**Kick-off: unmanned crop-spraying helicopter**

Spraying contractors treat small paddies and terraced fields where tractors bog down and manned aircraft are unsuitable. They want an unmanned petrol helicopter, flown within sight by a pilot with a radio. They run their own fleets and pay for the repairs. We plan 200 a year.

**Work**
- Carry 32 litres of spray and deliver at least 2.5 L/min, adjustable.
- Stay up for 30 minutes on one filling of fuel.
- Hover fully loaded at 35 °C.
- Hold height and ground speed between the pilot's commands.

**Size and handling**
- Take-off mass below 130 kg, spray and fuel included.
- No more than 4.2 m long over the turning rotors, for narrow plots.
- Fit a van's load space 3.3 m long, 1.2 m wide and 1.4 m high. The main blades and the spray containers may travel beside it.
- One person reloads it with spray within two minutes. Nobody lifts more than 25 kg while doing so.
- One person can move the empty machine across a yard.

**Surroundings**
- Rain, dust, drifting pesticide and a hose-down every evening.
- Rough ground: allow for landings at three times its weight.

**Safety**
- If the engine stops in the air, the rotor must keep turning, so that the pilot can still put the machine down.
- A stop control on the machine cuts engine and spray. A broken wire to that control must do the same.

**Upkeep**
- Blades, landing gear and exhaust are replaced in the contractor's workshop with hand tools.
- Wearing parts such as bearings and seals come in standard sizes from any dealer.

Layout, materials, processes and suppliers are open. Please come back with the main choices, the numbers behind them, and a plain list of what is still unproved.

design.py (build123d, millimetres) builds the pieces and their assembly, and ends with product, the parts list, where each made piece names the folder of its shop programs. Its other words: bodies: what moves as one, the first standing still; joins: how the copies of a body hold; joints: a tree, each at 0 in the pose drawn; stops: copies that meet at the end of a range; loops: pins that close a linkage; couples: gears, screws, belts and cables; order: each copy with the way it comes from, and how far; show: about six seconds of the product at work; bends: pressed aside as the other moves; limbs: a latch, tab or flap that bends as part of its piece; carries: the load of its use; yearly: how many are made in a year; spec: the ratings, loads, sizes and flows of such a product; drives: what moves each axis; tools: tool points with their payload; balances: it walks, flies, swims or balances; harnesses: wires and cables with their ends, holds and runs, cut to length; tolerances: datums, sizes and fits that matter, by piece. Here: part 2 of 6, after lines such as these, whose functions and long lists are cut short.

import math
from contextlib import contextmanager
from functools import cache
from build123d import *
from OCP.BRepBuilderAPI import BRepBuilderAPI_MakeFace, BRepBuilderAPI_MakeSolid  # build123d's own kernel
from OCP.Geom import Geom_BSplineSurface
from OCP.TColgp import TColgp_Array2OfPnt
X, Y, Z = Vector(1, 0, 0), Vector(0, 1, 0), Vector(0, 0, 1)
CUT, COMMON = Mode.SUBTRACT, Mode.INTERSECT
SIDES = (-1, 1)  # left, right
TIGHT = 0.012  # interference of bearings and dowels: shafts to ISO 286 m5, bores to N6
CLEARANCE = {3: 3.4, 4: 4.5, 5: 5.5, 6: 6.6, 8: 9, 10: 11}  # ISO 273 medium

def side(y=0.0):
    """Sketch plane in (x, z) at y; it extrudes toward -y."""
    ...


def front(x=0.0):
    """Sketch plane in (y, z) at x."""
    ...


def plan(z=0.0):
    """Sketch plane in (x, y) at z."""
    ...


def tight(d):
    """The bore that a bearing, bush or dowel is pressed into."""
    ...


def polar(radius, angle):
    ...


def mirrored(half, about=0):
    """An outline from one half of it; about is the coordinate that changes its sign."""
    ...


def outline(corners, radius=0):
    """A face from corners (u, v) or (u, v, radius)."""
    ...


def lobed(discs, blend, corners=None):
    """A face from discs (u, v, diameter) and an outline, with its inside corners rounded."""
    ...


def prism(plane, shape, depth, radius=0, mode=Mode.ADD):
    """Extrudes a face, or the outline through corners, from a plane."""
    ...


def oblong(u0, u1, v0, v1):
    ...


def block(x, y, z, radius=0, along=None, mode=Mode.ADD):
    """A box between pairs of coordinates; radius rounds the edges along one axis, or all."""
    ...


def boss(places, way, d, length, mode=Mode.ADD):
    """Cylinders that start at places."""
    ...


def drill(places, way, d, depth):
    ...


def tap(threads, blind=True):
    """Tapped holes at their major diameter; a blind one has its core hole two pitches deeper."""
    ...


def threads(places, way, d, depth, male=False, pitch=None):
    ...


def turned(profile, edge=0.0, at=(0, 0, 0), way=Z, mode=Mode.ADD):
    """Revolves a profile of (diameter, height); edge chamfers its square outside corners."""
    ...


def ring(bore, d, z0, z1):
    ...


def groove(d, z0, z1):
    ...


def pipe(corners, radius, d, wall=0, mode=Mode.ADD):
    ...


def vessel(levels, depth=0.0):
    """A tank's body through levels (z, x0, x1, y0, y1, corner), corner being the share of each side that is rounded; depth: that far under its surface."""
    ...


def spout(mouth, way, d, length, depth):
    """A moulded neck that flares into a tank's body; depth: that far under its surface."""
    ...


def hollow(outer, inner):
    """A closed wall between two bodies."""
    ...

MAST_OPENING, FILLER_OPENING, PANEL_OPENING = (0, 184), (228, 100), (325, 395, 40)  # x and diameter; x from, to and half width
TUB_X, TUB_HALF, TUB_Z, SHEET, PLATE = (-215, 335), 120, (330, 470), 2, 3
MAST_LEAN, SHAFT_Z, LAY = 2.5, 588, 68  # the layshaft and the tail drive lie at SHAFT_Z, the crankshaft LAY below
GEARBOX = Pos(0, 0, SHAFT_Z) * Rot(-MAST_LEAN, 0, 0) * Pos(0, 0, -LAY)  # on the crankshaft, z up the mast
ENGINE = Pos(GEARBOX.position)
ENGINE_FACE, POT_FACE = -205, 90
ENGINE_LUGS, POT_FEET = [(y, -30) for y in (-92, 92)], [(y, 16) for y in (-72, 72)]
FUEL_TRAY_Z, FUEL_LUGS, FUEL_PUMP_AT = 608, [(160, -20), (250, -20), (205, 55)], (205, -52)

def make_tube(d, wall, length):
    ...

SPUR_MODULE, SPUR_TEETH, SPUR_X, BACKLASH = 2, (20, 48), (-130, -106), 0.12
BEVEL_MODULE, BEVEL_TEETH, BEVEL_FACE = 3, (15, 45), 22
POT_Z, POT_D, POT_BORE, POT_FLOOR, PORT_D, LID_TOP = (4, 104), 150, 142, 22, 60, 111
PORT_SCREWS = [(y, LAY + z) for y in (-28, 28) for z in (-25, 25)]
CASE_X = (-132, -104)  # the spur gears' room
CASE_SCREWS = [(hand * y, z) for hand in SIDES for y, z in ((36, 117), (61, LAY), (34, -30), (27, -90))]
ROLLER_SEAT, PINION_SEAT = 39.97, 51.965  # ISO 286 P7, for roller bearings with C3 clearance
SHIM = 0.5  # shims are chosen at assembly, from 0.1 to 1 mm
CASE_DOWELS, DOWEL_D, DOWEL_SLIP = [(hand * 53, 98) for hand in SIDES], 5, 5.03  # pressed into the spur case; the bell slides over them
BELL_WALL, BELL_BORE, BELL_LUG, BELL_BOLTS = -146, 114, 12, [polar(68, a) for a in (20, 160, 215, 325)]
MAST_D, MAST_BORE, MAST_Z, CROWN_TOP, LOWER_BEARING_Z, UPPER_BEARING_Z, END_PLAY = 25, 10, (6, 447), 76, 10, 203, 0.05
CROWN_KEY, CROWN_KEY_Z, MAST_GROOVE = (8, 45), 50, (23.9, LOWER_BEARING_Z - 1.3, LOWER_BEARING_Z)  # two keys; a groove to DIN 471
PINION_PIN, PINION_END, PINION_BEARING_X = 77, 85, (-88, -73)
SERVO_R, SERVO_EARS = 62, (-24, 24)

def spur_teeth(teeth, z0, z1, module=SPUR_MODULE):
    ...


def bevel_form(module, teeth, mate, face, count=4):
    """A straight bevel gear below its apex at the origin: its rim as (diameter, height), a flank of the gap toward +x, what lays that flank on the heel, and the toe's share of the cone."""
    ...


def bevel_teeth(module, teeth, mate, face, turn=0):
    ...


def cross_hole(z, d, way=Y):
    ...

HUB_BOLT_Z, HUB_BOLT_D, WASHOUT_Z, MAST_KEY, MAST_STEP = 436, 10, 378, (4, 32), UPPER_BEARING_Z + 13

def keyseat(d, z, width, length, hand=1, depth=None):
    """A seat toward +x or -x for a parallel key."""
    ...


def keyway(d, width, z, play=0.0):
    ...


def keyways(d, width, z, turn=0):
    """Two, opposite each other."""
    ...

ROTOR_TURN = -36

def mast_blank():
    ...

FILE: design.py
def make_mast():
    with BuildPart() as mast:
        add(mast_blank())
        turned(ring(MAST_D, MAST_D + 1, MAST_STEP, MAST_Z[1]), mode=CUT)
        groove(*MAST_GROOVE)
        keyseat(MAST_D, WASHOUT_Z, *MAST_KEY)
        for hand in SIDES:
            keyseat(MAST_D, CROWN_KEY_Z, *CROWN_KEY, hand)
        cross_hole(HUB_BOLT_Z, HUB_BOLT_D)
    return mast.part


def make_mast_sleeve():
    return make_tube(30, 2, UPPER_BEARING_Z - CROWN_TOP - SHIM - END_PLAY)


CASE_THREADS = threads([(CASE_X[0], *p) for p in CASE_SCREWS], X, 5, 13)
OIL_THREADS = threads([(-POT_FACE, 0, -88), (-POT_FACE, 21, -14)], -X, 5, 14)  # drain and level of the spur gears' 110 ml of oil
FILLER_THREAD = threads([(-POT_FACE, 46, LAY + 12)], -X, 8, 14)
CASE_SUMP = mirrored([(31, -97, 25), (31, 40)])
CASE_LOBES = [(0, LAY, 116), *((*p, 14) for p in CASE_SCREWS + CASE_DOWELS)]


def make_spur_case():
    face, floor = CASE_X
    with BuildPart() as case:
        prism(front(face), lobed(CASE_LOBES, 6.5, CASE_SUMP), -POT_FACE - face)
        boss([(-POT_FACE, 0, LAY)], X, PORT_D - 0.04, POT_FACE + PINION_BEARING_X[1])
        prism(front(face), lobed([(0, LAY, 106)], 0, mirrored([(26, -92, 20), (26, 40)])), floor - face, mode=CUT)
        drill([(PINION_BEARING_X[0], 0, LAY)], X, PINION_SEAT, 20)  # seats of an NUP205, a 6003 and a 30 x 42 x 6 seal
        drill([(floor, 0, 0)], X, tight(35), 10)
        drill([(floor, 0, LAY)], X, 42, 20)
        drill([(floor, 0, 0)], X, 28, 11)
        drill([(floor, *p) for p in PORT_SCREWS], X, CLEARANCE[6], 14)
        drill([(floor, *p) for p in PORT_SCREWS], X, 11, 8)
        drill([(face, *p) for p in CASE_DOWELS], X, tight(DOWEL_D), 42)
        tap(CASE_THREADS)
        tap(OIL_THREADS + FILLER_THREAD, blind=False)
    return case.part


def make_clutch_bell():
    face = CASE_X[0]
    bell = [(0, 0, 122)]
    with BuildPart() as case:
        prism(front(face), lobed(CASE_LOBES + bell, 6.5, CASE_SUMP), BELL_WALL - face)
        prism(front(BELL_WALL), lobed(bell, 0), ENGINE_FACE - BELL_WALL)
        prism(front(ENGINE_FACE), lobed(bell + [(*p, 17) for p in BELL_BOLTS], 6.5), BELL_LUG)
        turned([(0, ENGINE_FACE), (BELL_BORE, ENGINE_FACE), (BELL_BORE, BELL_WALL), (42, BELL_WALL), (42, face - 10), (40, face - 10), (40, face - 9), (tight(47), face - 9), (tight(47), face), (0, face)], way=X, mode=CUT)  # seats of a 35 x 42 x 4 seal and a 6906
        drill([(face, 0, LAY)], -X, ROLLER_SEAT, 11)  # seat of an NU203
        drill([(face, 0, LAY)], -X, 34, 12)
        drill([(face, *p) for p in CASE_SCREWS], -X, CLEARANCE[5], 14)
        drill([(face, *p) for p in CASE_DOWELS], -X, DOWEL_SLIP, 14)
        drill([(ENGINE_FACE, *p) for p in BELL_BOLTS], X, CLEARANCE[6], BELL_LUG)
    return case.part


# Round pieces on the gearbox's long axes are drawn along z, which is the frame's x.
SHAFT_KEY, WHEEL_KEY, WHEEL_BORE = (6, 20), (8, 22), 24
LAYSHAFT_SEATS = [(25 + TIGHT, SPUR_X[1], PINION_BEARING_X[1] + SHIM), (WHEEL_BORE + 0.03, CASE_X[0] + 1, SPUR_X[1]), (17 + TIGHT, -143, CASE_X[0] + 1)]  # diameter, from, to
MAIN_PINION = (BEVEL_MODULE, *BEVEL_TEETH, BEVEL_FACE)


def layshaft_blank():
    rim = bevel_form(*MAIN_PINION)[0]
    with BuildPart() as shaft:
        turned([(0, rim[1][1]), *rim[1:], (rim[-1][0], LAYSHAFT_SEATS[0][2]), (0, LAYSHAFT_SEATS[0][2])])
        turned([(0, LAYSHAFT_SEATS[0][2]), *(p for d, low, high in LAYSHAFT_SEATS for p in ((d, high), (d, low))), (0, LAYSHAFT_SEATS[-1][1])])
    return shaft.part


def make_layshaft():
    """The bevel pinion is cut on it, close to the roller bearing."""
    with BuildPart() as shaft:
        add(layshaft_blank())
        bevel_teeth(*MAIN_PINION)
        for hand in SIDES:
            keyseat(WHEEL_BORE, sum(SPUR_X) / 2, *WHEEL_KEY, hand)
    return shaft.part


WHEEL_HOLES = [polar(28, a) for a in range(30, 360, 60)]


def spur_wheel_blank():
    with BuildPart() as wheel:
        turned(ring(WHEEL_BORE, SPUR_MODULE * (SPUR_TEETH[1] + 2), *SPUR_X), 0.6)
    return wheel.part


def make_spur_wheel():
    with BuildPart() as wheel:
        add(spur_wheel_blank())
        spur_teeth(SPUR_TEETH[1], *SPUR_X)
        keyways(WHEEL_BORE, WHEEL_KEY[0], SPUR_X)
        drill([(*p, SPUR_X[1]) for p in WHEEL_HOLES], -Z, 20, 24)
    return wheel.part


FREEWHEEL_X, INPUT_D, INPUT_NOSE, INPUT_GROOVE = (-163, -147), 30, -176, (28.6, -173.6, -172)  # a groove to DIN 471
LOW_KEYS = {"inner": (8, 11.9, 16.9), "outer": (6, 29.1, 33.1)}  # DIN 6885-3 for a CSK30PP, whose keyways are 2 deep: width, and the radii between which each lies
FREEWHEEL_SEAT = dict(z=sum(FREEWHEEL_X) / 2, width=LOW_KEYS["inner"][0], length=24, depth=INPUT_D / 2 - LOW_KEYS["inner"][1])


def input_shaft_blank():
    tips = SPUR_MODULE * (SPUR_TEETH[0] + 2)
    with BuildPart() as shaft:
        turned([(0, INPUT_NOSE + 8), (16, INPUT_NOSE + 8), (16, INPUT_NOSE), (INPUT_D + TIGHT, INPUT_NOSE), (INPUT_D + TIGHT, CASE_X[0]), (34.6, CASE_X[0]), (34.6, SPUR_X[0]), (tips, SPUR_X[0]), (tips, SPUR_X[1]),
                (22, SPUR_X[1]), (22, CASE_X[1]), (17 + TIGHT, CASE_X[1]), (17 + TIGHT, -94), (0, -94)], 0.4)
        groove(*INPUT_GROOVE)
    return shaft.part


def make_input_shaft():
    with BuildPart() as shaft:
        add(input_shaft_blank())
        spur_teeth(SPUR_TEETH[0], *SPUR_X)
        keyseat(INPUT_D, **FREEWHEEL_SEAT)
    return shaft.part


def make_freewheel(part):
    width, low, high = LOW_KEYS[part]
    with BuildPart() as sprag:
        add(make_bearing_ring("CSK30PP", part == "outer"))
        block((low - 0.1, high + 0.1), (-width / 2, width / 2), (0, FREEWHEEL_X[1] - FREEWHEEL_X[0]), mode=CUT)
    return sprag.part


def make_low_key(part):
    width, *radii = LOW_KEYS[part]
    with BuildPart() as key:
        block(radii, (-width / 2, width / 2), FREEWHEEL_X)
    return key.part


DRUM_SEAT, DRUM_BORE, DRUM_WEB, SHOE_X, LINING, SHOE_ARC, SHOE_TONGUE = 61.97, 100, -172, (-196, -179.2), 3, 54, 20
CLUTCH_HUB_X, GARTER_BORE, GARTER_D = (SHOE_X[0] - 4, SHOE_X[1] + 0.2), 74, 6


def clutch_drum_blank():
    low, high = FREEWHEEL_X
    with BuildPart() as drum:  # seats of the sprag clutch and of a 6806, with a land between them
        turned([(DRUM_SEAT, high), (76, high), (76, DRUM_WEB + 3), (107, DRUM_WEB + 3), (107, -198), (DRUM_BORE, -198), (DRUM_BORE, DRUM_WEB), (tight(42), DRUM_WEB), (tight(42), low - 2),
                (39, low - 2), (39, low - 0.5), (54, low - 0.5), (54, low), (DRUM_SEAT, low)], 0.4)
    return drum.part


def make_clutch_drum():
    width, _, top = LOW_KEYS["outer"]
    with BuildPart() as drum:
        add(clutch_drum_blank())
        block((25, top + 2.7), (-width / 2, width / 2), FREEWHEEL_X, 2.6, Axis.Z, CUT)
    return drum.part


def make_clutch_hub():
    """Drives the three shoes by its slots, and lets them fly outward."""
    low, high = CLUTCH_HUB_X
    with BuildPart() as hub:
        boss([(0, 0, low)], Z, 58, high - low)
        for a in (60, 180, 300):
            prism(plan(SHOE_X[0]), Rot(0, 0, a) * outline(oblong(14, 50, -SHOE_TONGUE / 2 - 0.1, SHOE_TONGUE / 2 + 0.1), 4.5), 20, mode=CUT)
        drill([(0, 0, low)], Z, 20, high - low)
        keyway(20, SHAFT_KEY[0], CLUTCH_HUB_X)
    return hub.part


def shoe_arc(bore, d):
    turned(ring(bore, d, *SHOE_X))
    prism(plan(SHOE_X[0]), [(0, 0), polar(100, -SHOE_ARC), polar(100, SHOE_ARC)], 20, mode=COMMON)


def make_clutch_shoe():
    """The garter spring in its groove holds it off the drum up to 2,200 rpm."""
    with BuildPart() as shoe:
        shoe_arc(68, DRUM_BORE - 2 * LINING)
        prism(plan(SHOE_X[0]), [(15, -SHOE_TONGUE / 2, 5), (36, -SHOE_TONGUE / 2), (36, SHOE_TONGUE / 2), (15, SHOE_TONGUE / 2, 5)], SHOE_X[1] - SHOE_X[0])
        fillet(shoe.edges().filter_by(Axis.Z).filter_by(lambda e: 31 < e.center().X < 33.5), 3.2)
        turned(ring(GARTER_BORE, GARTER_BORE + 2 * GARTER_D + 1.2, SHOE_X[1] - GARTER_D, SHOE_X[1]), mode=CUT)
    return shoe.part


def make_clutch_lining():
    with BuildPart() as lining:
        shoe_arc(DRUM_BORE - 2 * LINING, DRUM_BORE)
    return lining.part


def make_clutch_plate():
    """Keeps the shoes in their slots and the spring in its groove."""
    with BuildPart() as plate:
        boss([(0, 0, 0)], Z, 90, SHEET)
        drill([(0, 0, 0)], Z, CLEARANCE[6], SHEET)
    return plate.part


def make_garter_spring():
    with BuildPart() as spring:
        Torus((GARTER_BORE + GARTER_D) / 2 - 0.03, GARTER_D / 2)
    return spring.part


def make_take_off_housing():
    with BuildPart() as housing:  # seats of two 6003 and of a 17 x 35 x 7 seal
        turned([(tight(35), PINION_END), (PORT_D - 0.04, PINION_END), (PORT_D - 0.04, POT_FACE), (88, POT_FACE), (88, 97), (43, 97), (43, 124),
                (tight(35), 124), (tight(35), 106), (29, 106), (29, 95), (tight(35), 95)], 0.4)
        drill([(LAY - z, y, 97) for y, z in PORT_SCREWS], -Z, CLEARANCE[6], 7)
    return housing.part


COUPLING_X, COUPLING_SOCKET, COUPLING_PIN, STUB_D = 142, 24, 5, 16.97  # the pin lies in the middle of the socket


def make_take_off_shaft():
    with BuildPart() as shaft:
        turned([(0, 52), (17 + TIGHT, 52), (17 + TIGHT, 127), (STUB_D, 128), (STUB_D, COUPLING_X + COUPLING_SOCKET / 2), (0, COUPLING_X + COUPLING_SOCKET / 2)], 0.5)
        cross_hole(PINION_PIN, 6)
        cross_hole(COUPLING_X, COUPLING_PIN, Y.rotate(Axis.Z, MAST_LEAN))
    return shaft.part


def make_speed_pickup():
    with BuildPart() as pickup:  # its tip stands 1 over the crown wheel's teeth
        turned([(0, -59), (3.5, -59), (6.5, -57.5), (6.5, -10), (8, -10), (8, 0), (14, 0), (14, 6), (10, 6), (10, 18), (0, 18)])
    return pickup.part


def make_breather():
    with BuildPart() as breather:
        turned([(3, -8), (8, -8), (8, 0), (13, 0), (13, 5), (9, 5), (9, 9), (14, 9), (14, 15), (0, 15), (0, 12), (3, 12)])
    return breather.part


# ---------------------------------------------------------------- engine, in the ENGINE frame, with intake, exhaust, cooling and fuel

CYLINDER_X, PILOT_LONG = {-1: -308, 1: -292}, 4
PLENUM_X, INTAKE_Z, THROTTLE_X, THROTTLE_BORE, THROTTLE_OPEN = -240, 172, -229, 30, 30
THROTTLE_SCREWS = [(-19, -17), (19, 17)]
MUFFLER_AT, MUFFLER_D, MUFFLER_HALF, EXHAUST_D, EXHAUST_Y, EXHAUST_LEAN, EXHAUST_LONG = (-283, 0, 300), 120, 125, 25, 172, -12, 160
EXHAUST = Pos(MUFFLER_AT) * Rot(0, EXHAUST_LEAN, 0)  # z runs up the pipes
EXHAUST_FLANGE_T, EXHAUST_GASKET = 4, (24, 32, 3)  # a ring of 4 mm, which the flange crushes into its recess in the port
MUFFLER_STAY = Pos(MUFFLER_AT) * Pos(0, 0, MUFFLER_D / 2)  # level, on top of the shell
MUFFLER_STAY_T, MUFFLER_STAY_HOLES = 1, [(-85, hand * 28, 0) for hand in SIDES]
BAFFLE_Y = 55  # both pipes end in the middle chamber, and the tail pipe draws from the left one
EXHAUST_PATH = [(0, EXHAUST_Y, EXHAUST_LONG), (0, EXHAUST_Y, 0), (0, BAFFLE_Y - 10, 0)]
TAIL_PIPE_AT = (34, -14)
TAIL_PIPE_PATH = [(0, -BAFFLE_Y - 40, 0), (0, 172, 0), (70, 172, -52)]  # it dips under the front leg arch
RADIATOR = Pos(-706, 0, 610) * Rot(0, -20, 0)  # x runs up the nose
RADIATOR_HALF, RADIATOR_TOP, FILLER_Y = 92, -24.5, 24
OVERFLOW, BOTTLE_INLET = (366, FILLER_Y - 24, RADIATOR_TOP - 8), (0, 24, 98)
STAY_FEET, STAY_HEADS = [(-396, 530), (-396, 566)], [(RADIATOR * Pos(x, 0, -40)).position for x in (100, 300)]
DUCT_SCREWS, DUCT_HOLE, DUCT_SLOT = [(x, y) for x in (20, 326) for y in (-72, 72)], 4.8, 7.2  # ISO 273 coarse; the upper two are slots, for the moulding's shrinkage and growth
COOLANT_STUBS = [((18, -50), (-450, -50, 492)), ((330, 20), (-378, 5, 600))]  # under the radiator, and on the engine
BOTTLE_AT, PORT_X = (-340, -112, 585), -284
PAD_T, ENGINE_PADS = 5, {"Intake manifold": [(PORT_X + dx, hand * 166, 54) for hand in SIDES for dx in (-24, 24)],
                         "Starter motor": [(-219, y, 71) for y in (44, 66)], "Engine controller": [(x, -20, 76) for x in (-353, -220)]}  # where these are screwed on
STARTER_AT, STARTER_NOSE = (-340, 58, 99), (30, 14)  # where its flange meets the gear housing; diameter and length of its spigot
ENGINE_SOCKETS = {**{f"coil{k + 1}": (CYLINDER_X[hand] - 40, hand * 178, 98) for k, hand in enumerate(SIDES)}, "crank": (-421, -22, 80), "coolant": (-396, -46, 88)}  # their mouths, which look up
INJECTOR_SOCKETS = {f"injector{k + 1}": (PORT_X, hand * 190, 98) for k, hand in enumerate(SIDES)}
AIR_SOCKET, LOOM_SOCKET, SUPPLY_SOCKET = (-282, -20, INTAKE_Z + 34), (-320, -20, 110), (-222, -42, 91)
local = lambda p: Vector(p) - ENGINE.position
SUMP_THREADS = threads([local(MUFFLER_STAY.position + p) + Z * MUFFLER_STAY_T for p in MUFFLER_STAY_HOLES], Z, 6, 14)
ENGINE_THREADS = (threads([local((GEARBOX * Pos(ENGINE_FACE, *p)).position) for p in BELL_BOLTS], -X, 6, 19) + threads([(ENGINE_FACE, *p) for p in ENGINE_LUGS], -X, 8, 18)
                  + threads([local((EXHAUST * Pos(x, hand * EXHAUST_Y, EXHAUST_LONG)).position) for hand in SIDES for x in (-23, 23)], EXHAUST.z_axis.direction, 6, 14) + SUMP_THREADS
                  + [t for hand in SIDES for t in threads([local((x, hand * RADIATOR_HALF, z)) for x, z in STAY_FEET], -hand * Y, 5, 12)]
                  + threads([local(BOTTLE_AT) + Y * 34, *sum(ENGINE_PADS.values(), [])], -Z, 5, 12))
MANIFOLD_THREADS = threads([(PLENUM_X, y, INTAKE_Z + z) for y, z in THROTTLE_SCREWS], -X, 4, 12)


def two_pin_socket(mouth, d, foot):
    """A coil, injector or sensor that stands on z = foot, with a Superseal socket on top."""
    x, y, z = mouth
    boss([(x, y, foot)], Z, d, z - 14 - foot)
    block((x - 8.5, x + 8.5), (y - 8, y + 8), (z - 14, z), 2, Axis.Z)


@cache
def make_engine():
    """The bench-tested flat twin, from outside"""
    with BuildPart() as engine:
        block((-410, ENGINE_FACE), (-78, 78), (-72, 70), 28, Axis.X)
        block((-385, -240), (-58, 58), (-125, -50), 14)
        boss([t["from"] for t in SUMP_THREADS], Z, 16, 48)
        turned(ring(BELL_BORE - 10, BELL_BORE - 0.05, ENGINE_FACE - 1, ENGINE_FACE + PILOT_LONG), 0.5, way=X)  # the pilot that centres the crankshaft in the clutch bell
        turned([(0, -450), (96, -450), (132, -434), (132, -405), (0, -405)], way=X)
        for x in (-380, -350, -260, -230):
            block((x - 2, x + 2), (-40, 30), (60, 76))
        for (y, z), hand in zip(ENGINE_LUGS, SIDES):
            x = CYLINDER_X[hand]
            block((ENGINE_FACE - 24, ENGINE_FACE), (hand * 70, y + hand * 12), (z - 13, z + 13), 8, Axis.X)
            turned([(0, 70), (106, 70), (106, 88), (94, 88), (94, 134), (102, 134), (102, 150), (0, 150)], at=(x, 0, 0), way=hand * Y)
            block((x - 56, x + 56), (hand * 145, hand * 195), (-50, 54), 16, Axis.Y)
            block((x - 46, x + 46), (hand * 180, hand * 221), (-38, 46), 13)
            boss([(x + dx, hand * 195, dz) for dx in (-46, 46) for dz in (-34, 44)], hand * Y, 10, 7)
            add(ENGINE.inverse() * EXHAUST * Pos(0, hand * EXHAUST_Y, EXHAUST_LONG) * Solid.extrude(outline(oblong(-32, 32, -18, 18), 14), Z * 26))
            for d, depth in ((EXHAUST_D - 2, 25), (EXHAUST_GASKET[1] + 0.1, EXHAUST_GASKET[2])):
                drill([local((EXHAUST * Pos(0, hand * EXHAUST_Y, EXHAUST_LONG)).position)], EXHAUST.z_axis.direction, d, depth)
            boss([local((sx, hand * RADIATOR_HALF, sz)) for sx, sz in STAY_FEET], -hand * Y, 16, 30)
        boss([local(COOLANT_STUBS[0][1])], X, 44, 45)
        boss([local(COOLANT_STUBS[0][1])], -X, 16, 16)
        boss([local(COOLANT_STUBS[1][1])], -Z, 30, 15)
        boss([local(COOLANT_STUBS[1][1])], Z, 16, 10)
        boss([local(BOTTLE_AT) + Y * 34], -Z, 16, 30)
        boss(ENGINE_PADS["Starter motor"] + ENGINE_PADS["Engine controller"], -Z, 14, 12)
        prism(front(STARTER_AT[0]), lobed([(*STARTER_AT[1:], 48), (48, 60, 52)], 8), -68)  # holds the idler gear and the one-way clutch through which the starter turns the flywheel
        drill([STARTER_AT], -X, STARTER_NOSE[0] + 0.05, STARTER_NOSE[1] + 1)
        drill([STARTER_AT], -X, 18, 34)
        for mouth, (d, foot) in zip(ENGINE_SOCKETS.values(), ((24, 40), (24, 40), (14, 56), (14, 66))):
            two_pin_socket(mouth, d, foot)
        drill([(ENGINE_FACE, 0, 0)], -X, 30.1, 190)
        tap(ENGINE_THREADS)
    return engine.part


CRANK_NOSE, CRANK_KEY = SHOE_X[1], -189.7
CRANK_THREAD = threads([(0, 0, CRANK_NOSE)], -Z, 6, 16)


def make_crankshaft():
    with BuildPart() as shaft:  # its throws lie inside the engine
        turned([(0, -394.9), (30, -394.9), (30, CLUTCH_HUB_X[0]), (20 + TIGHT, CLUTCH_HUB_X[0]), (20 + TIGHT, CRANK_NOSE), (0, CRANK_NOSE)])
        keyseat(20, CRANK_KEY, *SHAFT_KEY)
        tap(CRANK_THREAD)
    return shaft.part


def make_intake_manifold():
    with BuildPart() as manifold:
        block((PLENUM_X - 50, PLENUM_X), (-36, 36), (INTAKE_Z - 25, INTAKE_Z + 25), 8, Axis.X)
        for hand in SIDES:
            pipe([(PORT_X, hand * 166, 56), (PORT_X, hand * 166, 115), (-268, hand * 95, INTAKE_Z), (-268, hand * 30, INTAKE_Z)], 45, 30)
            block((PORT_X - 32, PORT_X + 32), (hand * 148, hand * 184), (54, 54 + PAD_T), 14, Axis.Z)
        for mouth in INJECTOR_SOCKETS.values():
            two_pin_socket(mouth, 15, 55)
        x, y, z = AIR_SOCKET  # of the pressure and temperature sensor
        block((x, x + 30), (y - 14.5, y + 14.5), (z - 14, z + 8), 2, Axis.X)
        boss([(PLENUM_X - 6, -36, INTAKE_Z - 12)], -Y, 6, 14)
        drill(ENGINE_PADS["Intake manifold"], Z, CLEARANCE[5], PAD_T)
        drill([(PLENUM_X, 0, INTAKE_Z)], -X, THROTTLE_BORE + 1, 30)
        tap(MANIFOLD_THREADS)
    return manifold.part


def mounting_feet(name, reach=7):
    (x0, y0, z), (x1, y1, _) = ENGINE_PADS[name]
    block((x0 - reach, x1 + 7), (y0 - 9, y1 + 9), (z, z + PAD_T), 5, Axis.Z)
    drill(ENGINE_PADS[name], Z, CLEARANCE[5], PAD_T)


def plug_half(pins):
    """Half the width and the height of the room that a Deutsch plug takes in its socket."""
    return 3.45 + 1.125 * pins, 8.2


def make_starter_motor():
    d, nose = STARTER_NOSE
    with BuildPart() as motor:
        turned([(0, -nose - 16), (15, -nose - 16), (15, -nose), (d, -nose), (d, 0), (46, 0), (54, 6), (54, 105), (40, 112), (0, 112)], 0.6)
        spur_teeth(10, -nose - 16, -nose - 2, 1.25)
    with BuildPart() as starter:
        add(Plane(STARTER_AT, z_dir=X).location * motor.part)
        mounting_feet("Starter motor", 40)
    return starter.part


def make_engine_controller():
    with BuildPart() as unit:
        block((-345, -228), (-58, 18), (76, 104), 4)
        for mouth, way, pins in ((SUPPLY_SOCKET, X, 6), (LOOM_SOCKET, Z, 18)):
            face, (wide, high) = Plane(mouth, x_dir=Y, z_dir=way), plug_half(pins)
            prism(face, oblong(-wide - 2, wide + 2, -high - 2, high + 2), -8, 3)
        mounting_feet("Engine controller")
    return unit.part


SMALL_SERVO_EARS, SMALL_SERVO_FLANGE = (-14, 34), 14  # along the case from its spline; from the spline's end to the ears
THROTTLE_POST_Y = 46
THROTTLE_THREADS = threads([(THROTTLE_X, THROTTLE_POST_Y, z) for z in SMALL_SERVO_EARS], -Y, 4, 9)


def make_throttle_body():
    with BuildPart() as body:
        block((PLENUM_X, PLENUM_X + 22), (-25, 25), (-23, 40))
        boss([(PLENUM_X, 0, 0)], X, 36, 40)
        boss([t["from"] for t in THROTTLE_THREADS], -Y, 7.6, 22)
        drill([(PLENUM_X, 0, 0)], X, THROTTLE_BORE, 40)
        drill([(THROTTLE_X, -25, 0)], Y, 8, 50)
        drill([(PLENUM_X, *p) for p in THROTTLE_SCREWS], X, CLEARANCE[4], 22)
        tap(THROTTLE_THREADS)
    return body.part


BUTTERFLY_D, BUTTERFLY_THREADS = THROTTLE_BORE - 0.1, threads([(-0.5, 0, z) for z in (-6, 6)], -X, 3, 3.5)
COUPLING_THREAD = threads([(5.5, 0, 34)], -X, 3, 3)


def throttle_shaft_blank():
    with BuildPart() as shaft:
        turned([(0, -25), (7.95, -25), (7.95, 25.2), (11, 25.2), (11, 36.8), (6, 36.8), (6, 31), (0, 31)], 0.3)
    return shaft.part


def make_throttle_shaft():
    with BuildPart() as shaft:
        add(throttle_shaft_blank())
        block((-0.5, 5), (-5, 5), (-THROTTLE_BORE / 2, THROTTLE_BORE / 2), mode=CUT)
        tap(BUTTERFLY_THREADS + COUPLING_THREAD, blind=False)
    return shaft.part


def make_butterfly(d=BUTTERFLY_D):  # shut, it passes the air for idling only
    with BuildPart() as plate:
        boss([(-0.5, 0, 0)], X, d, 1)
        drill([t["from"] for t in BUTTERFLY_THREADS], X, CLEARANCE[3], 1)
    return plate.part


def make_rotary_servo():
    """A standard 40 x 20 servo; its spline ends at the origin and points to -z."""
    with BuildPart() as servo:
        block((-10, 30), (-10, 10), (7, 44), 2, Axis.Z)
        block((-18.5, 38.5), (-9, 9), (SMALL_SERVO_FLANGE, SMALL_SERVO_FLANGE + 2.5), 2, Axis.Z)
        boss([(0, 0, 5)], Z, 13, 2)
        drill([(0, 0, 5)], Z, 6.1, 10)
        drill([(x, 0, SMALL_SERVO_FLANGE) for x in SMALL_SERVO_EARS], Z, CLEARANCE[4], 3)
    return servo.part


SPLINE_THREAD, SERRATED = threads([(0, 0, 0)], Z, 3, 7), 4.5


def serration(play=0.0):
    """The corners of a servo's 25-tooth output."""
    return [polar((d + play) / 2, 14.4 * (k + share)) for k in range(25) for d, share in ((5.94, -0.1), (5.94, 0.1), (5.4, 0.5))]


def make_rotary_servo_spline():
    with BuildPart() as spline:
        prism(plan(), serration(), SERRATED)
        boss([(0, 0, SERRATED)], Z, 5.98, 14.9 - SERRATED)
        tap(SPLINE_THREAD)
    return spline.part


ROTO_WALL, NECK_OVER, NECK_LIP = 2, 14, 4  # the moulds close each neck this far beyond its cut; the lip of a neck's threaded ring
AIR_BOX_LEVELS = [(134, -166, -104, -70, 70, 0.5), (140, -178, -92, -92, 92, 0.4), (148, -178, -92, -92, 92, 0.4), (250, -178, -92, -88, 88, 0.4), (266, -160, -104, -62, 62, 0.5)]
FILTER_AT, FILTER_D, FILTER_LONG = (-92, 0, INTAKE_Z), 50, 84
AIR_PORTS = [((-198, 0, INTAKE_Z), X, 36, 17), ((-135, -128, 195), Y, 38, 33), ((-135, 128, 195), -Y, 38, 33)]


def air_box_body(depth=0):
    with BuildPart() as body:
        add(vessel(AIR_BOX_LEVELS, depth))
        for port in AIR_PORTS:
            spout(*port, depth)
    return body.part


def make_air_box():
    with BuildPart() as box:
        add(hollow(air_box_body(), air_box_body(ROTO_WALL)))
        for mouth, way, *_ in AIR_PORTS:
            drill([mouth], way, 25, 5)
        drill([FILTER_AT], -X, FILTER_D, 5)
    return box.part


def make_air_filter():
    """A foam sleeve whose plug snaps into the air box, and whose open end bears round the outlet"""
    d, wall = FILTER_D, ROTO_WALL + 0.2
    with BuildPart() as sleeve:
        turned([(0, -4), (d + 6, -4), (d + 6, 0), (d + 0.6, 0), (d + 0.6, wall), (d + 2, wall), (d - 1, 6), (d - 1, FILTER_LONG + 2), (d - 16, FILTER_LONG + 2), (d - 16, 6), (0, 6)])
    return sleeve.part


def make_intake_sleeve():
    with BuildPart() as sleeve:
        turned([(35.8, 0), (42, 0), (42, 2), (44, 2), (44, 9), (42, 9), (42, 17), (44, 17), (44, 24), (42, 24), (42, 26), (35.8, 26)])
    return sleeve.part


def make_exhaust_pipe():
    with BuildPart() as tube:
        pipe(EXHAUST_PATH, 40, EXHAUST_D, 1.2)
    return tube.part


def make_tail_pipe():
    with BuildPart() as tube:
        pipe(TAIL_PIPE_PATH, 40, EXHAUST_D, 1.2)
    return tube.part


def make_exhaust_flange():
    with BuildPart() as flange:
        prism(plan(), oblong(-32, 32, -18, 18), EXHAUST_FLANGE_T, 14)
        drill([(0, 0, 0)], Z, EXHAUST_D + 0.2, EXHAUST_FLANGE_T)
        drill([(x, 0, 0) for x in (-23, 23)], Z, CLEARANCE[6], EXHAUST_FLANGE_T)
    return flange.part


def make_muffler_stay():
    """A leaf from the shell to the engine's sump: it keeps the muffler from swinging, and bends as the pipes grow"""
    x, y, _ = MUFFLER_STAY_HOLES[1]
    with BuildPart() as stay:
        prism(plan(), oblong(x - 12, 4, -y - 12, y + 12), MUFFLER_STAY_T, 3)
        drill(MUFFLER_STAY_HOLES, Z, CLEARANCE[6], MUFFLER_STAY_T)
    return stay.part


def make_muffler_shell():
    return make_tube(MUFFLER_D, 1, 2 * MUFFLER_HALF)


def make_muffler_end(outlet=False):
    with BuildPart() as end:
        boss([(0, 0, 0)], Y, MUFFLER_D + 3, 1)
        drill([(0, 0, 0)] + [(TAIL_PIPE_AT[0], 0, TAIL_PIPE_AT[1])] * outlet, Y, EXHAUST_D + 0.2, 1)
    return end.part


def make_muffler_outlet_end():
    return make_muffler_end(outlet=True)


def make_muffler_baffle():
    with BuildPart() as baffle:
        boss([(0, 0, 0)], Y, MUFFLER_D - 2.2, 1)
        drill([(0, 0, 0), (TAIL_PIPE_AT[0], 0, TAIL_PIPE_AT[1])], Y, EXHAUST_D + 0.2, 1)
        drill([(x, 0, z) for a in range(40, 290, 24) for x, z in [polar(40, a)]], Y, 10, 1)
    return baffle.part


RADIATOR_THREADS = threads([(*p, RADIATOR_TOP) for p in DUCT_SCREWS], -Z, 4, 9) + [t for hand in SIDES for t in threads([(x, hand * RADIATOR_HALF, -40) for x in (100, 300)], -hand * Y, 5, 11)]


def make_radiator():
    low = RADIATOR_TOP - 30
    with BuildPart() as radiator:
        block((2, 346), (-RADIATOR_HALF, RADIATOR_HALF), (low, RADIATOR_TOP), 4, Axis.Y)
        with Locations((174, 0, low + 15)), GridLocations(1, 8, 1, 19):
            Box(276, 4, 30, mode=CUT)
        boss([(*stub, low) for stub, _ in COOLANT_STUBS], -Z, 16, 10)
        boss([(346, FILLER_Y, low + 15)], X, 20, 22)  # filler neck, with its pressure cap and overflow
        turned([(0, 4), (22, 4), (22, 28), (34, 28), (34, 36), (0, 36)], at=(OVERFLOW[0], FILLER_Y, low))
        boss([OVERFLOW], Y, 5, 16)
        tap(RADIATOR_THREADS)
    return radiator.part


def make_coolant_hose(k):
    stub, end = COOLANT_STUBS[k]
    start, down = (RADIATOR * Pos(*stub, RADIATOR_TOP - 30)).position, -RADIATOR.z_axis.direction
    with BuildPart() as hose:
        if k:
            pipe([start, start + down * 19, Vector(end) + Z * 19, end], 14, 22, 3.05)
        else:
            pipe([start, start + down * 55, (-560, end[1], 450), Vector(end) - X * 40, end], 30, 22, 3.05)
    return hose.part


def make_radiator_stay():
    (x0, z0), (x1, z1) = STAY_FEET
    (xa, _, za), (xb, _, zb) = STAY_HEADS
    with BuildPart() as stay:
        prism(side(SHEET / 2), [(x0 + 12, z0 - 16, 8), (xb + 12, zb + 10, 8), (xb - 12, zb + 10, 8), (x1 - 12, z1 - 18, 8), (xa - 6, za + 14, 8), (xa - 13, za - 8, 8)], SHEET)
        drill([(x, -SHEET, z) for x, z in (*STAY_FEET, (xa, za), (xb, zb))], Y, CLEARANCE[5], 2 * SHEET)
        drill([(xa + (x0 - xa) * k / 12, -SHEET, za + (z0 - za) * k / 12) for k in range(1, 11)] + [(xb + (x1 - xb) * k / 6, -SHEET, zb + (z1 - zb) * k / 6) for k in range(1, 6)], Y, 10, 2 * SHEET)
    return stay.part


def make_coolant_bottle():
    with BuildPart() as bottle:
        block((-32, 32), (-22, 22), (0, 92), 10)
        boss([(0, 0, 90)], Z, 26, 16)
        boss([BOTTLE_INLET], -Y, 5, 14)
        block((-10, 10), (0, 43), (0, 3))
        drill([(0, 34, 0)], Z, CLEARANCE[5], 3)
    return bottle.part


DUCT_PLAN, DUCT_RIM, DUCT_WALL, VANES_Y = [(4, 91), (150, 105), (343, 111)], 9, 2.5, (-57, -19, 19, 57)


def drafted(corners, z0, z1, inset0, inset1):
    """A convex outline between two heights, set in by a different amount at each."""
    wire = outline(corners).outer_wire()
    return Solid.make_loft([Pos(0, 0, z) * wire.offset_2d(-inset, Kind.INTERSECTION) for z, inset in ((z0, inset0), (z1, inset1))], ruled=True)


def duct_body():
    body = drafted(mirrored(DUCT_PLAN, 1), RADIATOR_TOP, DUCT_RIM, 3, 0.1)
    return body.fillet(1.5 * DUCT_WALL, body.edges().group_by(Axis.Z)[0])


def make_inlet_duct():
    floor = RADIATOR_TOP + DUCT_WALL
    vanes = [drafted(oblong(0, 350, y - 2, y + 2), RADIATOR_TOP, DUCT_RIM, 0.5, 1.2) for y in VANES_Y]
    with BuildPart() as duct:
        add(duct_body())
        with BuildPart(mode=CUT) as channels:
            add(drafted(mirrored(DUCT_PLAN, 1), floor, DUCT_RIM, 2.8 + DUCT_WALL, 0.1 + DUCT_WALL))
            add(vanes, mode=CUT)
            fillet(channels.edges() - channels.edges().group_by(Axis.Z)[-1], DUCT_WALL / 2)
        with BuildPart(mode=CUT):  # the windows over the radiator's core
            block((34, 312), (-80, 80), (RADIATOR_TOP, floor + DUCT_WALL), 6, Axis.Z)
            add(vanes, mode=CUT)
        drill([(*p, RADIATOR_TOP) for p in DUCT_SCREWS[:2]], Z, DUCT_HOLE, DUCT_WALL)
        with BuildSketch(plan(RADIATOR_TOP)), Locations(*DUCT_SCREWS[2:]):
            SlotOverall(DUCT_SLOT, DUCT_HOLE)
        extrude(amount=DUCT_WALL, mode=CUT)
    return duct.part


def make_nose_scoop():
    """Turns the rotor's downwash into the radiator. It is a piece of its own, bonded to the duct"""
    with BuildPart() as scoop:
        prism(side(87), [(8, -4), (8, 14), (-50, 110, 3), (-62, 114, 2), (-34, 10, 5), (-46, 8), (-50, -4)], 174)
        prism(side(85), [(12, 4), (12, 120), (-61, 120), (-30, 8, 8)], 170, mode=CUT)
        prism(side(85), [(-48, -5), (2, -5), (2, 2), (-33, 6), (-44, 5)], 170, mode=CUT)
        prism(front(-80), [(-88, -10), (88, -10), (88, 113, 18), (-88, 113, 18)], 100, mode=COMMON)
        add(duct_body(), mode=CUT)
    return scoop.part


def make_duct_hood():
    """Closes the opening above the radiator, with three windows that air the engine bay"""
    deck = [(343, 9), (372, 14), (470, 32), (545, 16)]
    with BuildPart() as hood:
        prism(side(115), [*deck, (545, 8), (470, -2), (343, -6)], 230)
        prism(plan(-10), mirrored([(343, 110), (455, 100), (548, 88, 12)], 1), 50, mode=COMMON)
        with BuildPart(mode=CUT):
            prism(side(115), [*((x, z - 2) for x, z in deck), (545, -10), (343, -10)], 230)
            prism(plan(-10), mirrored([(346, 107), (455, 98), (543, 86, 12)], 1), 50, mode=COMMON)
        for y in ((-84, -41), (-37, 37), (41, 84)):
            block((415, 458), y, (10, 40), 6, Axis.Z, CUT)
        block((340, 344), (-105, 105), (-5, 7))
        add(duct_body(), mode=CUT)
    return hood.part


LUG_LONG, PUMP_PORT = 14, 25

FUEL_FLOOR, FUEL_WALL, FILLER_TOP, FILLER_D, FILLER_NECK, FILLER_LONG = FUEL_TRAY_Z + LUG_LONG, 3, 820, 54, 66, 31.5
FILLER_RIM = FILLER_TOP - NECK_LIP
FUEL_LEVELS = [(FUEL_FLOOR, 132, 278, -84, 84, 0.5), (632, 114, 296, -104, 104, 0.5), (690, 102, 304, -114, 114, 0.6), (748, 102, 304, -114, 114, 0.7), (778, 140, 292, -78, 78, 0.9), (786, 184, 272, -44, 44, 1)]


def fuel_tank_body(depth=0):
    with BuildPart() as body:
        add(vessel(FUEL_LEVELS, depth))
        spout((FILLER_OPENING[0], 0, FILLER_RIM + NECK_OVER), -Z, FILLER_D, FILLER_LONG - NECK_LIP + NECK_OVER, depth)
    return body.part


def make_fuel_tank():
    with BuildPart() as tank:
        add(hollow(fuel_tank_body(), fuel_tank_body(FUEL_WALL)))
        drill([(FILLER_OPENING[0], 0, FILLER_RIM)], Z, 2 * FILLER_D, 2 * NECK_OVER)
        drill([(*FUEL_PUMP_AT, FUEL_FLOOR)], Z, PUMP_PORT, 5)
    return tank.part


def neck_ring(neck, d, length):
    """Carries a cap's thread. Its lip is hot-plate welded onto the neck's routed rim, and its skirt clears the neck as moulded"""
    skirt, lip = math.ceil(1.02 * neck), neck - 10
    with BuildPart() as collar:
        turned([(skirt, 0), (d, 0), (d, length), (lip, length), (lip, length - NECK_LIP), (skirt, length - NECK_LIP)], 0.8)
    return collar.part


def make_filler_ring():
    return neck_ring(FILLER_D, FILLER_NECK, FILLER_LONG)


def screw_cap(neck, d, high, ribs):
    """A ribbed cap whose inner roof lies on z = 0."""
    turned([(0, 0), (neck, 0), (neck, 3 - high), (d, 3 - high), (d - 0.04 * high, 1), (d - 5, 3), (0, 3)])
    add([Solid.make_cone(2.6, 2.6 - 0.03 * high, high - 3, Plane((*polar(d / 2 - 0.1, 360 * k / ribs), 3 - high))) for k in range(ribs)])
    drill([(0, 0, 0)], Z, 2, 3)  # vent


def make_fuel_cap():
    with BuildPart() as cap:
        screw_cap(FILLER_NECK, 74, 22, 18)
        turned([(2, 3), (25, 3), (24.4, 13), (2, 13)])
        turned([(0, 0), (19.4, 0), (19, 10), (0, 10)], mode=CUT)
    return cap.part


def make_tank_lug():
    """A boss that is spin-welded to a tank."""
    with BuildPart() as lug:
        turned([(0, 0), (22, 0), (22, LUG_LONG), (3.3, LUG_LONG), (3.3, 2), (0, 2)])
    return lug.part


def make_fuel_pump():
    with BuildPart() as pump:
        turned([(0, 50), (18, 50), (20, 46), (20, -2), (50, -2), (50, -LUG_LONG), (38, -LUG_LONG), (38, -48), (0, -48)])
        block((15, 28), (-9, 9), (-42, -26), 3, Axis.X)
        boss([(-33, 0, -38)], X, 6, 16)
    return pump.part


# ---------------------------------------------------------------- rotor head, in the HEAD frame: x along the blades, y along the stabiliser bar

HEAD = GEARBOX * Rot(0, 0, ROTOR_TURN)
LINK, BALL_HALF, TONGUE, PIVOT_HOLE = 48, 6, 3.9, 4.05  # the short links' length; half a rod end's ball; the tongue that a DIN 71752 clevis takes
SWASH_Z, FIXED_Z, SWASH_R, STROKE = 330, 313, 46, 18
SPINDLE_Z, SEESAW_Z, HUB_HALF, HUB_FOOT, HUB_END, FLAP, TEETER = 465, 530, 20, 408, 96, 3, 10
MID_PITCH = 8  # the servos' stroke gives -3 to 19 degrees; hovering takes 9 empty and 12.5 with full tanks, which leaves 10 mm for cyclic
SERVO_PIN = FIXED_Z - LINK - LID_TOP


def make_head_servo():
    with BuildPart() as servo:
        block((-20, 20), (-19, 19), (0, 118), 5, Axis.Z)
        block((-12, 2), (-29, 29), (0, 4), 5, Axis.Z)
        block((15, 31), (-17, 17), (8, 84), 4)
        for y in (-10, -5, 0, 5, 10):
            block((29, 32), (y - 1, y + 1), (36, 78), mode=CUT)
        boss([(0, 0, 118)], Z, 26, 10)
        boss([(0, -19, 34)], -Y, 11, 4)
        drill([(0, 0, 128)], -Z, 10.1, 85)
        drill([(-5, y, 0) for y in SERVO_EARS], Z, CLEARANCE[4], 4)
    return servo.part


def make_head_servo_rod():
    with BuildPart() as rod:
        boss([(0, 0, 64)], Z, 10, SERVO_PIN - 74)
        prism(side(TONGUE / 2), [(-4, SERVO_PIN - 11), (4, SERVO_PIN - 11), (4, SERVO_PIN + 4, 4), (-4, SERVO_PIN + 4, 4)], TONGUE)
        cross_hole(SERVO_PIN, PIVOT_HOLE)
    return rod.part


ROD_THREAD = threads([(18, 0, 0)], -X, 4, 10)


def make_rod_end():
    with BuildPart() as end:
        Cylinder(7, 5)
        turned([(0, 6), (5, 6), (7, 9), (7, 18), (0, 18)], way=X)
        Sphere(5.03, mode=CUT)
        tap(ROD_THREAD, blind=False)
    return end.part


def make_rod_end_ball():
    with BuildPart() as ball:
        Sphere(5)
        Cylinder(3, 2 * BALL_HALF)
        Cylinder(PIVOT_HOLE / 2 + 0.05, 2 * BALL_HALF, mode=CUT)
    return ball.part


def make_clevis():
    with BuildPart() as clevis:
        block((-5, 11), (-4, 4), (-4, 4), 2, Axis.Z)
        boss([(11, 0, 0)], X, 7, 7)
        block((-5, 8), (-4, 4), (-2, 2), mode=CUT)
        Cylinder(2, 8, mode=CUT)
        tap(ROD_THREAD, blind=False)
    return clevis.part


def make_clevis_pin():
    """A pin whose leaf clips round the clevis's neck."""
    with BuildPart() as pin:
        turned(ring(7, 7.8, 11.5, 16), way=X)
        block((11, 17), (-5, 5), (-5, -1.5), mode=CUT)
        block((11.5, 16), (-1, 1), (3.7, 4.2))
        block((-3, 16), (-3, 3), (4, 4.4), 1, Axis.Z)
        boss([(0, 0, 4)], -Z, 3.97, 8.5)
    return pin.part


def make_rod(length, d=4):
    """A rod from z = 0 down."""
    with BuildPart() as rod:
        boss([(0, 0, 0)], -Z, d, length)
    return rod.part


def rod_threads(length, d=4, run=12):
    return threads([(0, 0, 0)], -Z, d, run, True) + threads([(0, 0, -length)], Z, d, run, True)


SWASH_BUSH = (MAST_D + 0.08, 30.02, 25)  # pressed into the ball, it slides on the mast


def make_swash_ball():
    with BuildPart() as ball:  # inner ring of a GE30C to ISO 12240-1
        Sphere(20.35)
        turned(ring(30, 45, -11, 11), mode=COMMON)
    return ball.part


def make_swash_ball_seat():
    with BuildPart() as seat:
        turned(ring(20, 47, -9, 9), 0.5)
        Sphere(20.39, mode=CUT)
    return seat.part


def radial_threads(radius, z, angles):
    return [t for a in angles for t in threads([(*polar(radius, a), z)], (*polar(-1, a), 0), 4, 10)]


UPPER_RING_THREADS = radial_threads(SWASH_R - BALL_HALF, SWASH_Z, range(0, 360, 90))
LOWER_RING_THREADS = radial_threads(SERVO_R - BALL_HALF, FIXED_Z, range(0, 360, 120))
SWASH_BEARING_Z = FIXED_Z - 2
KEEPER_THREADS = threads([(*polar(37, a), FIXED_Z + 5) for a in range(0, 360, 120)], -Z, 4, 10)
SWASH_GROOVE = (48.5, SWASH_BEARING_Z - 1.6, SWASH_BEARING_Z)  # for a snap ring SW50


def make_upper_swash_ring():
    low, top = SWASH_BEARING_Z, SWASH_Z + 9
    with BuildPart() as swash:  # seats of a GE30 and a 6810
        turned([(43, low - 3.5), (50 + TIGHT, low - 3.5), (50 + TIGHT, low + 7), (54, low + 7), (54, SWASH_Z - 6), (80, SWASH_Z - 6), (80, SWASH_Z + 5), (56, top),
                (47.05, top), (47.05, SWASH_Z - 9), (43, SWASH_Z - 9)], 0.4)
        groove(*SWASH_GROOVE)
        tap(UPPER_RING_THREADS)
    return swash.part


def make_lower_swash_ring():
    arm = SERVO_R - BALL_HALF
    star = [tuple(Vector(p).rotate(Axis.Z, a))[:2] for a in (0, 120, 240) for p in ((20, -12), (arm, -6), (arm, 6), (20, 12))]
    with BuildPart() as swash:
        prism(plan(FIXED_Z - 5), lobed([(0, 0, 75)], 7, star), 10)
        drill([(0, 0, SWASH_BEARING_Z)], Z, tight(65), 10)  # seat of a 6810
        drill([(0, 0, FIXED_Z - 5)], Z, 60, 10)
        tap(LOWER_RING_THREADS)
        tap(KEEPER_THREADS, blind=False)
    return swash.part


def make_mast_boot(length, d0, d1):
    folds = [(d0 + (d1 - d0) * k / 8 - 6 * (k % 2), length * k / 8) for k in range(9)]
    with BuildPart() as boot:
        turned(folds + [(d - 2.4, z) for d, z in folds[::-1]])
    return boot.part


SLIDER_HALF, LEVER_T, LEVER_HUB, LEVER_GAP, BAR_ARM = 22, 5.8, 10, 1, 38  # a washer fills the gap on each side of a lever's hub
SLIDER_THREADS = [t for hand in SIDES for t in threads([(0, hand * SLIDER_HALF, 0)], -hand * Y, 4, 7)]


def make_washout_slider():
    with BuildPart() as slider:
        prism(plan(-9), oblong(-21, 21, -SLIDER_HALF, SLIDER_HALF), 18, 16)
        Cylinder(MAST_D / 2 + 0.04, 18, mode=CUT)
        keyway(MAST_D, MAST_KEY[0], (-9, 9), 0.1)
        tap(SLIDER_THREADS)
    return slider.part


WASHOUT_THREAD = threads([(-BAR_ARM, -SLIDER_HALF - LEVER_GAP - LEVER_T, 0)], Y, 4, LEVER_T)


def lever_seats(face, way):
    """Seats of two MR105, with a land between them."""
    turned([(0, 0), (tight(10), 0), (tight(10), 4), (8.5, 4), (8.5, LEVER_HUB - 4), (tight(10), LEVER_HUB - 4), (tight(10), LEVER_HUB), (0, LEVER_HUB)], at=face, way=way, mode=CUT)


def make_washout_arm():
    near, half = -SLIDER_HALF - LEVER_GAP, TONGUE / 2
    far, hub = near - LEVER_T, near - LEVER_HUB
    with BuildPart() as arm:
        prism(plan(-7), [(-BAR_ARM - 5, near), (-BAR_ARM - 5, far), (-10, far, 3.5), (-7, hub), (7, hub), (10, far, 3.5), (35, far, 10), (35, -half, 3.5), (SWASH_R + 4, -half), (SWASH_R + 4, half), (28, half, 6), (28, near, 4)], 14)
        for x in ((-60, -7), (7, 60)):
            for hand in SIDES:
                block(x, (hub, 5), (hand * 4.5, hand * 7), mode=CUT)
        lever_seats((0, near, 0), -Y)
        drill([(SWASH_R, 5, 0)], -Y, PIVOT_HOLE, 10)
        tap(WASHOUT_THREAD, blind=False)
    return arm.part


SEESAW_HALF, SEESAW_ARM, EAR_X, EAR_HALF = 17.5, 9, 26, 10
SADDLE_Z = round(SEESAW_Z - SEESAW_ARM / math.cos(math.radians(TEETER)) - EAR_HALF * math.tan(math.radians(TEETER)), 1)  # stops the seesaw
SPINDLE_D, DAMPER_D, DAMPER_X, PINCH_BOLTS = 22, 35, (HUB_END - 20, HUB_END + 1), [(x, -HUB_HALF, HUB_FOOT + 9) for x in (-20, 20)]
HUB_SOCKET, HUB_SKIRT, HUB_SLIT, FLAP_BOLT_D = MAST_D + 0.01, 28, (4, 20), 6


def rotor_hub_blank():
    top = SEESAW_Z + EAR_HALF
    with BuildPart() as hub:
        prism(side(HUB_HALF), mirrored([(HUB_SKIRT, HUB_FOOT, 4), (HUB_SKIRT, 444, 11), (HUB_END, 444), (HUB_END, 486), (EAR_X, 484, 7), (EAR_X, top + 1), (SEESAW_HALF + 0.2, top + 1), (SEESAW_HALF + 0.2, SADDLE_Z)]), 2 * HUB_HALF)
        prism(front(-HUB_END), mirrored([(HUB_HALF, HUB_FOOT), (HUB_HALF, 478, 14), (EAR_HALF, 494, 14), (EAR_HALF, top, EAR_HALF)]), 2 * HUB_END, mode=COMMON)
        drill([(0, 0, HUB_FOOT)], Z, HUB_SOCKET, MAST_Z[1] - HUB_FOOT)
        drill(PINCH_BOLTS, Y, 8.4, 2 * HUB_HALF)
        drill([(-HUB_END, 0, SPINDLE_Z)], X, SPINDLE_D + 8, 2 * HUB_END)
        for hand in SIDES:
            drill([(hand * DAMPER_X[0], 0, SPINDLE_Z)], hand * X, DAMPER_D, 20)
        cross_hole(HUB_BOLT_Z, HUB_BOLT_D)
        cross_hole(SPINDLE_Z, FLAP_BOLT_D)
        cross_hole(SEESAW_Z, tight(11), X)  # seats of two 685
    return hub.part


def make_rotor_hub():
    """Its slit skirt clamps the mast and carries the torque; a fitted bolt across both carries the lift."""
    wide, deep = HUB_SLIT
    with BuildPart() as hub:
        add(rotor_hub_blank())
        block((-HUB_SKIRT, HUB_SKIRT), (-wide / 2, wide / 2), (HUB_FOOT, HUB_FOOT + deep), mode=CUT)
    return hub.part


def make_flap_damper():
    with BuildPart() as damper:
        turned(ring(SPINDLE_D, DAMPER_D + 0.8, 0, DAMPER_X[1] - DAMPER_X[0]))
    return damper.part


SPINDLE_HALF, SPINDLE_STEP = 170, 159
SPINDLE_THREADS = [t for hand in SIDES for t in threads([(0, 0, hand * SPINDLE_HALF)], -hand * Z, 10, 24)]


def make_blade_spindle():
    with BuildPart() as spindle:
        turned(mirrored([(0, SPINDLE_HALF), (19.98, SPINDLE_HALF), (19.98, SPINDLE_STEP), (SPINDLE_D, SPINDLE_STEP - 2)], 1), 0.5)
        tap(SPINDLE_THREADS)
        cross_hole(0, 6.2)  # loose on its bolt, so that the dampers carry the torque
    return spindle.part


GRIP_X, GRIP_HALF, GRIP_PAD, GRIP_LAND, FORK_X, FORK_GAP, FORK_HALF, BLADE_BOLT_X, ROOT_T = (98, 242), 22, 25, (156, 160), 190, 38, 26, 222, 24
GRIP_SEATS = tight(28), 35.1, 37  # two HK2220; the housing washer of an 81104; room round its shaft washer, and the cap
GRIP_THREADS = threads([(x, -GRIP_PAD, 0) for x in (122, 138)], Y, 5, 8)


def make_blade_grip():
    (x0, x1), wide = GRIP_X, GRIP_HALF
    with BuildPart() as grip:
        prism(plan(-FORK_HALF), [(x0, -GRIP_PAD, 4), (150, -GRIP_PAD, 8), (162, -wide, 12), (x1, -wide, 14), (x1, wide, 14), (158, wide, 12), (146, wide - 3, 12), (x0, wide - 3)], 2 * FORK_HALF)
        block((FORK_X, x1), (-wide, wide), (-FORK_GAP / 2, FORK_GAP / 2), mode=CUT)
        for hand in SIDES:
            block((x0, FORK_X - 16), (-GRIP_PAD, wide), (hand * wide, hand * FORK_HALF), mode=CUT)
            for x in (106, 124, 142):
                block((x, x + 13), (-GRIP_PAD, wide), (hand * 19, hand * wide), mode=CUT)
        drill([(x0, 0, 0)], X, SPINDLE_D + 1, FORK_X - x0)
        for x, way, d in zip((*GRIP_LAND, GRIP_LAND[1] + 4), (-X, X, X), GRIP_SEATS):
            drill([(x, 0, 0)], way, d, 60)
        drill([(BLADE_BOLT_X, 0, FORK_HALF)], -Z, 12, 2 * FORK_HALF)
        tap(GRIP_THREADS)
    return grip.part


MIXER_X, MIXER_PIVOT, MIXER_LINK, MIXER_ROD = 15, 108, 67, 50
BALL_X = MIXER_X + LEVER_GAP + LEVER_T + BALL_HALF
HORN_THREAD = threads([(BALL_X + BALL_HALF, -MIXER_LINK, 0)], X, 4, 9)


def make_pitch_horn():
    tip, pad = BALL_X + BALL_HALF, -GRIP_PAD
    with BuildPart() as horn:
        prism(plan(-7), [(146, pad), (146, pad - 9), (112, pad - 9, 7), (50, -MIXER_LINK - 6, 6), (tip, -MIXER_LINK - 6), (tip, -MIXER_LINK + 6), (48, -MIXER_LINK + 6, 7), (106, pad)], 14)
        drill([t["from"] for t in GRIP_THREADS], -Y, CLEARANCE[5], 9)
        tap(HORN_THREAD)
    return horn.part


TRAILING_EDGE = 1.4  # the thinnest that fills in the press


def wing(stations):
    """The upper half of a blade along x. Stations: x, leading and trailing edge in y, thickness, and how far the section is squared off (1 at a clamped root)."""
    foil = [(0, 0), (0, 0.42), (0.1, 0.9), (0.3, 1.06), (0.55, 0.86), (0.8, 0.46), (1, 0.09)]
    slab = [(0, 0), (0.01, 0.8), (0.02, 1), (0.15, 1), (0.85, 1), (0.98, 1), (0.995, 0.8)]
    wires = []
    for x, lead, trail, thick, square in stations:
        poles = [(x, lead + (trail - lead) * (u + (su - u) * square), max(thick / 2 * (v + (sv - v) * square), TRAILING_EDGE / 2 * u)) for (u, v), (su, sv) in zip(foil, slab)]
        lean = 0.04 * ((x == stations[0][0]) - (x == stations[-1][0]))  # draft of the two ends
        poles, heel = [(px + lean * z, y, z) for px, y, z in poles], (x, trail + 0.1, 0)
        wires.append(Wire([Edge.make_bspline(poles, [0, 0, 0, 1, 2, 3, 4, 5, 5, 5], 2), Edge.make_line(poles[-1], heel), Edge.make_line(heel, poles[0])]))
    return Solid.make_loft(wires, ruled=True)


def whole_wing(stations):
    half = wing(stations)
    add([half, half.mirror(Plane.XY)])


ROTOR_R, SPAR_T, SPAR_BACK, ROOT_BUSH, BLADE_SKIN = 1557.5, 5, [(260, 24), (400, -10), (1500, -17)], (12.05, 18, FORK_GAP), 1.5
BLADE_STATIONS = [(192, -30, 30, ROOT_T, 1), (252, -30, 30, ROOT_T, 1), (400, -40, 118, 18, 0), (720, -39, 110, 16, 0), (860, -37, 88, 13.5, 0), (1500, -37, 88, 12.5, 0), (1540, -28, 88, 10, 0), (ROTOR_R, 0, 86, 7, 0)]


@cache
def make_blade_spar():
    """Carries the blade's centrifugal pull to the bolt, and is its nose weight against flutter"""
    with BuildPart() as spar:
        prism(plan(-SPAR_T / 2), [(197, -24, 8), (260, -24), (400, -30), (1500, -29, 3), *SPAR_BACK[::-1], (197, 24, 8)], SPAR_T)
        drill([(BLADE_BOLT_X, 0, -SPAR_T)], Z, ROOT_BUSH[1] + 0.2, 2 * SPAR_T)
    return spar.part
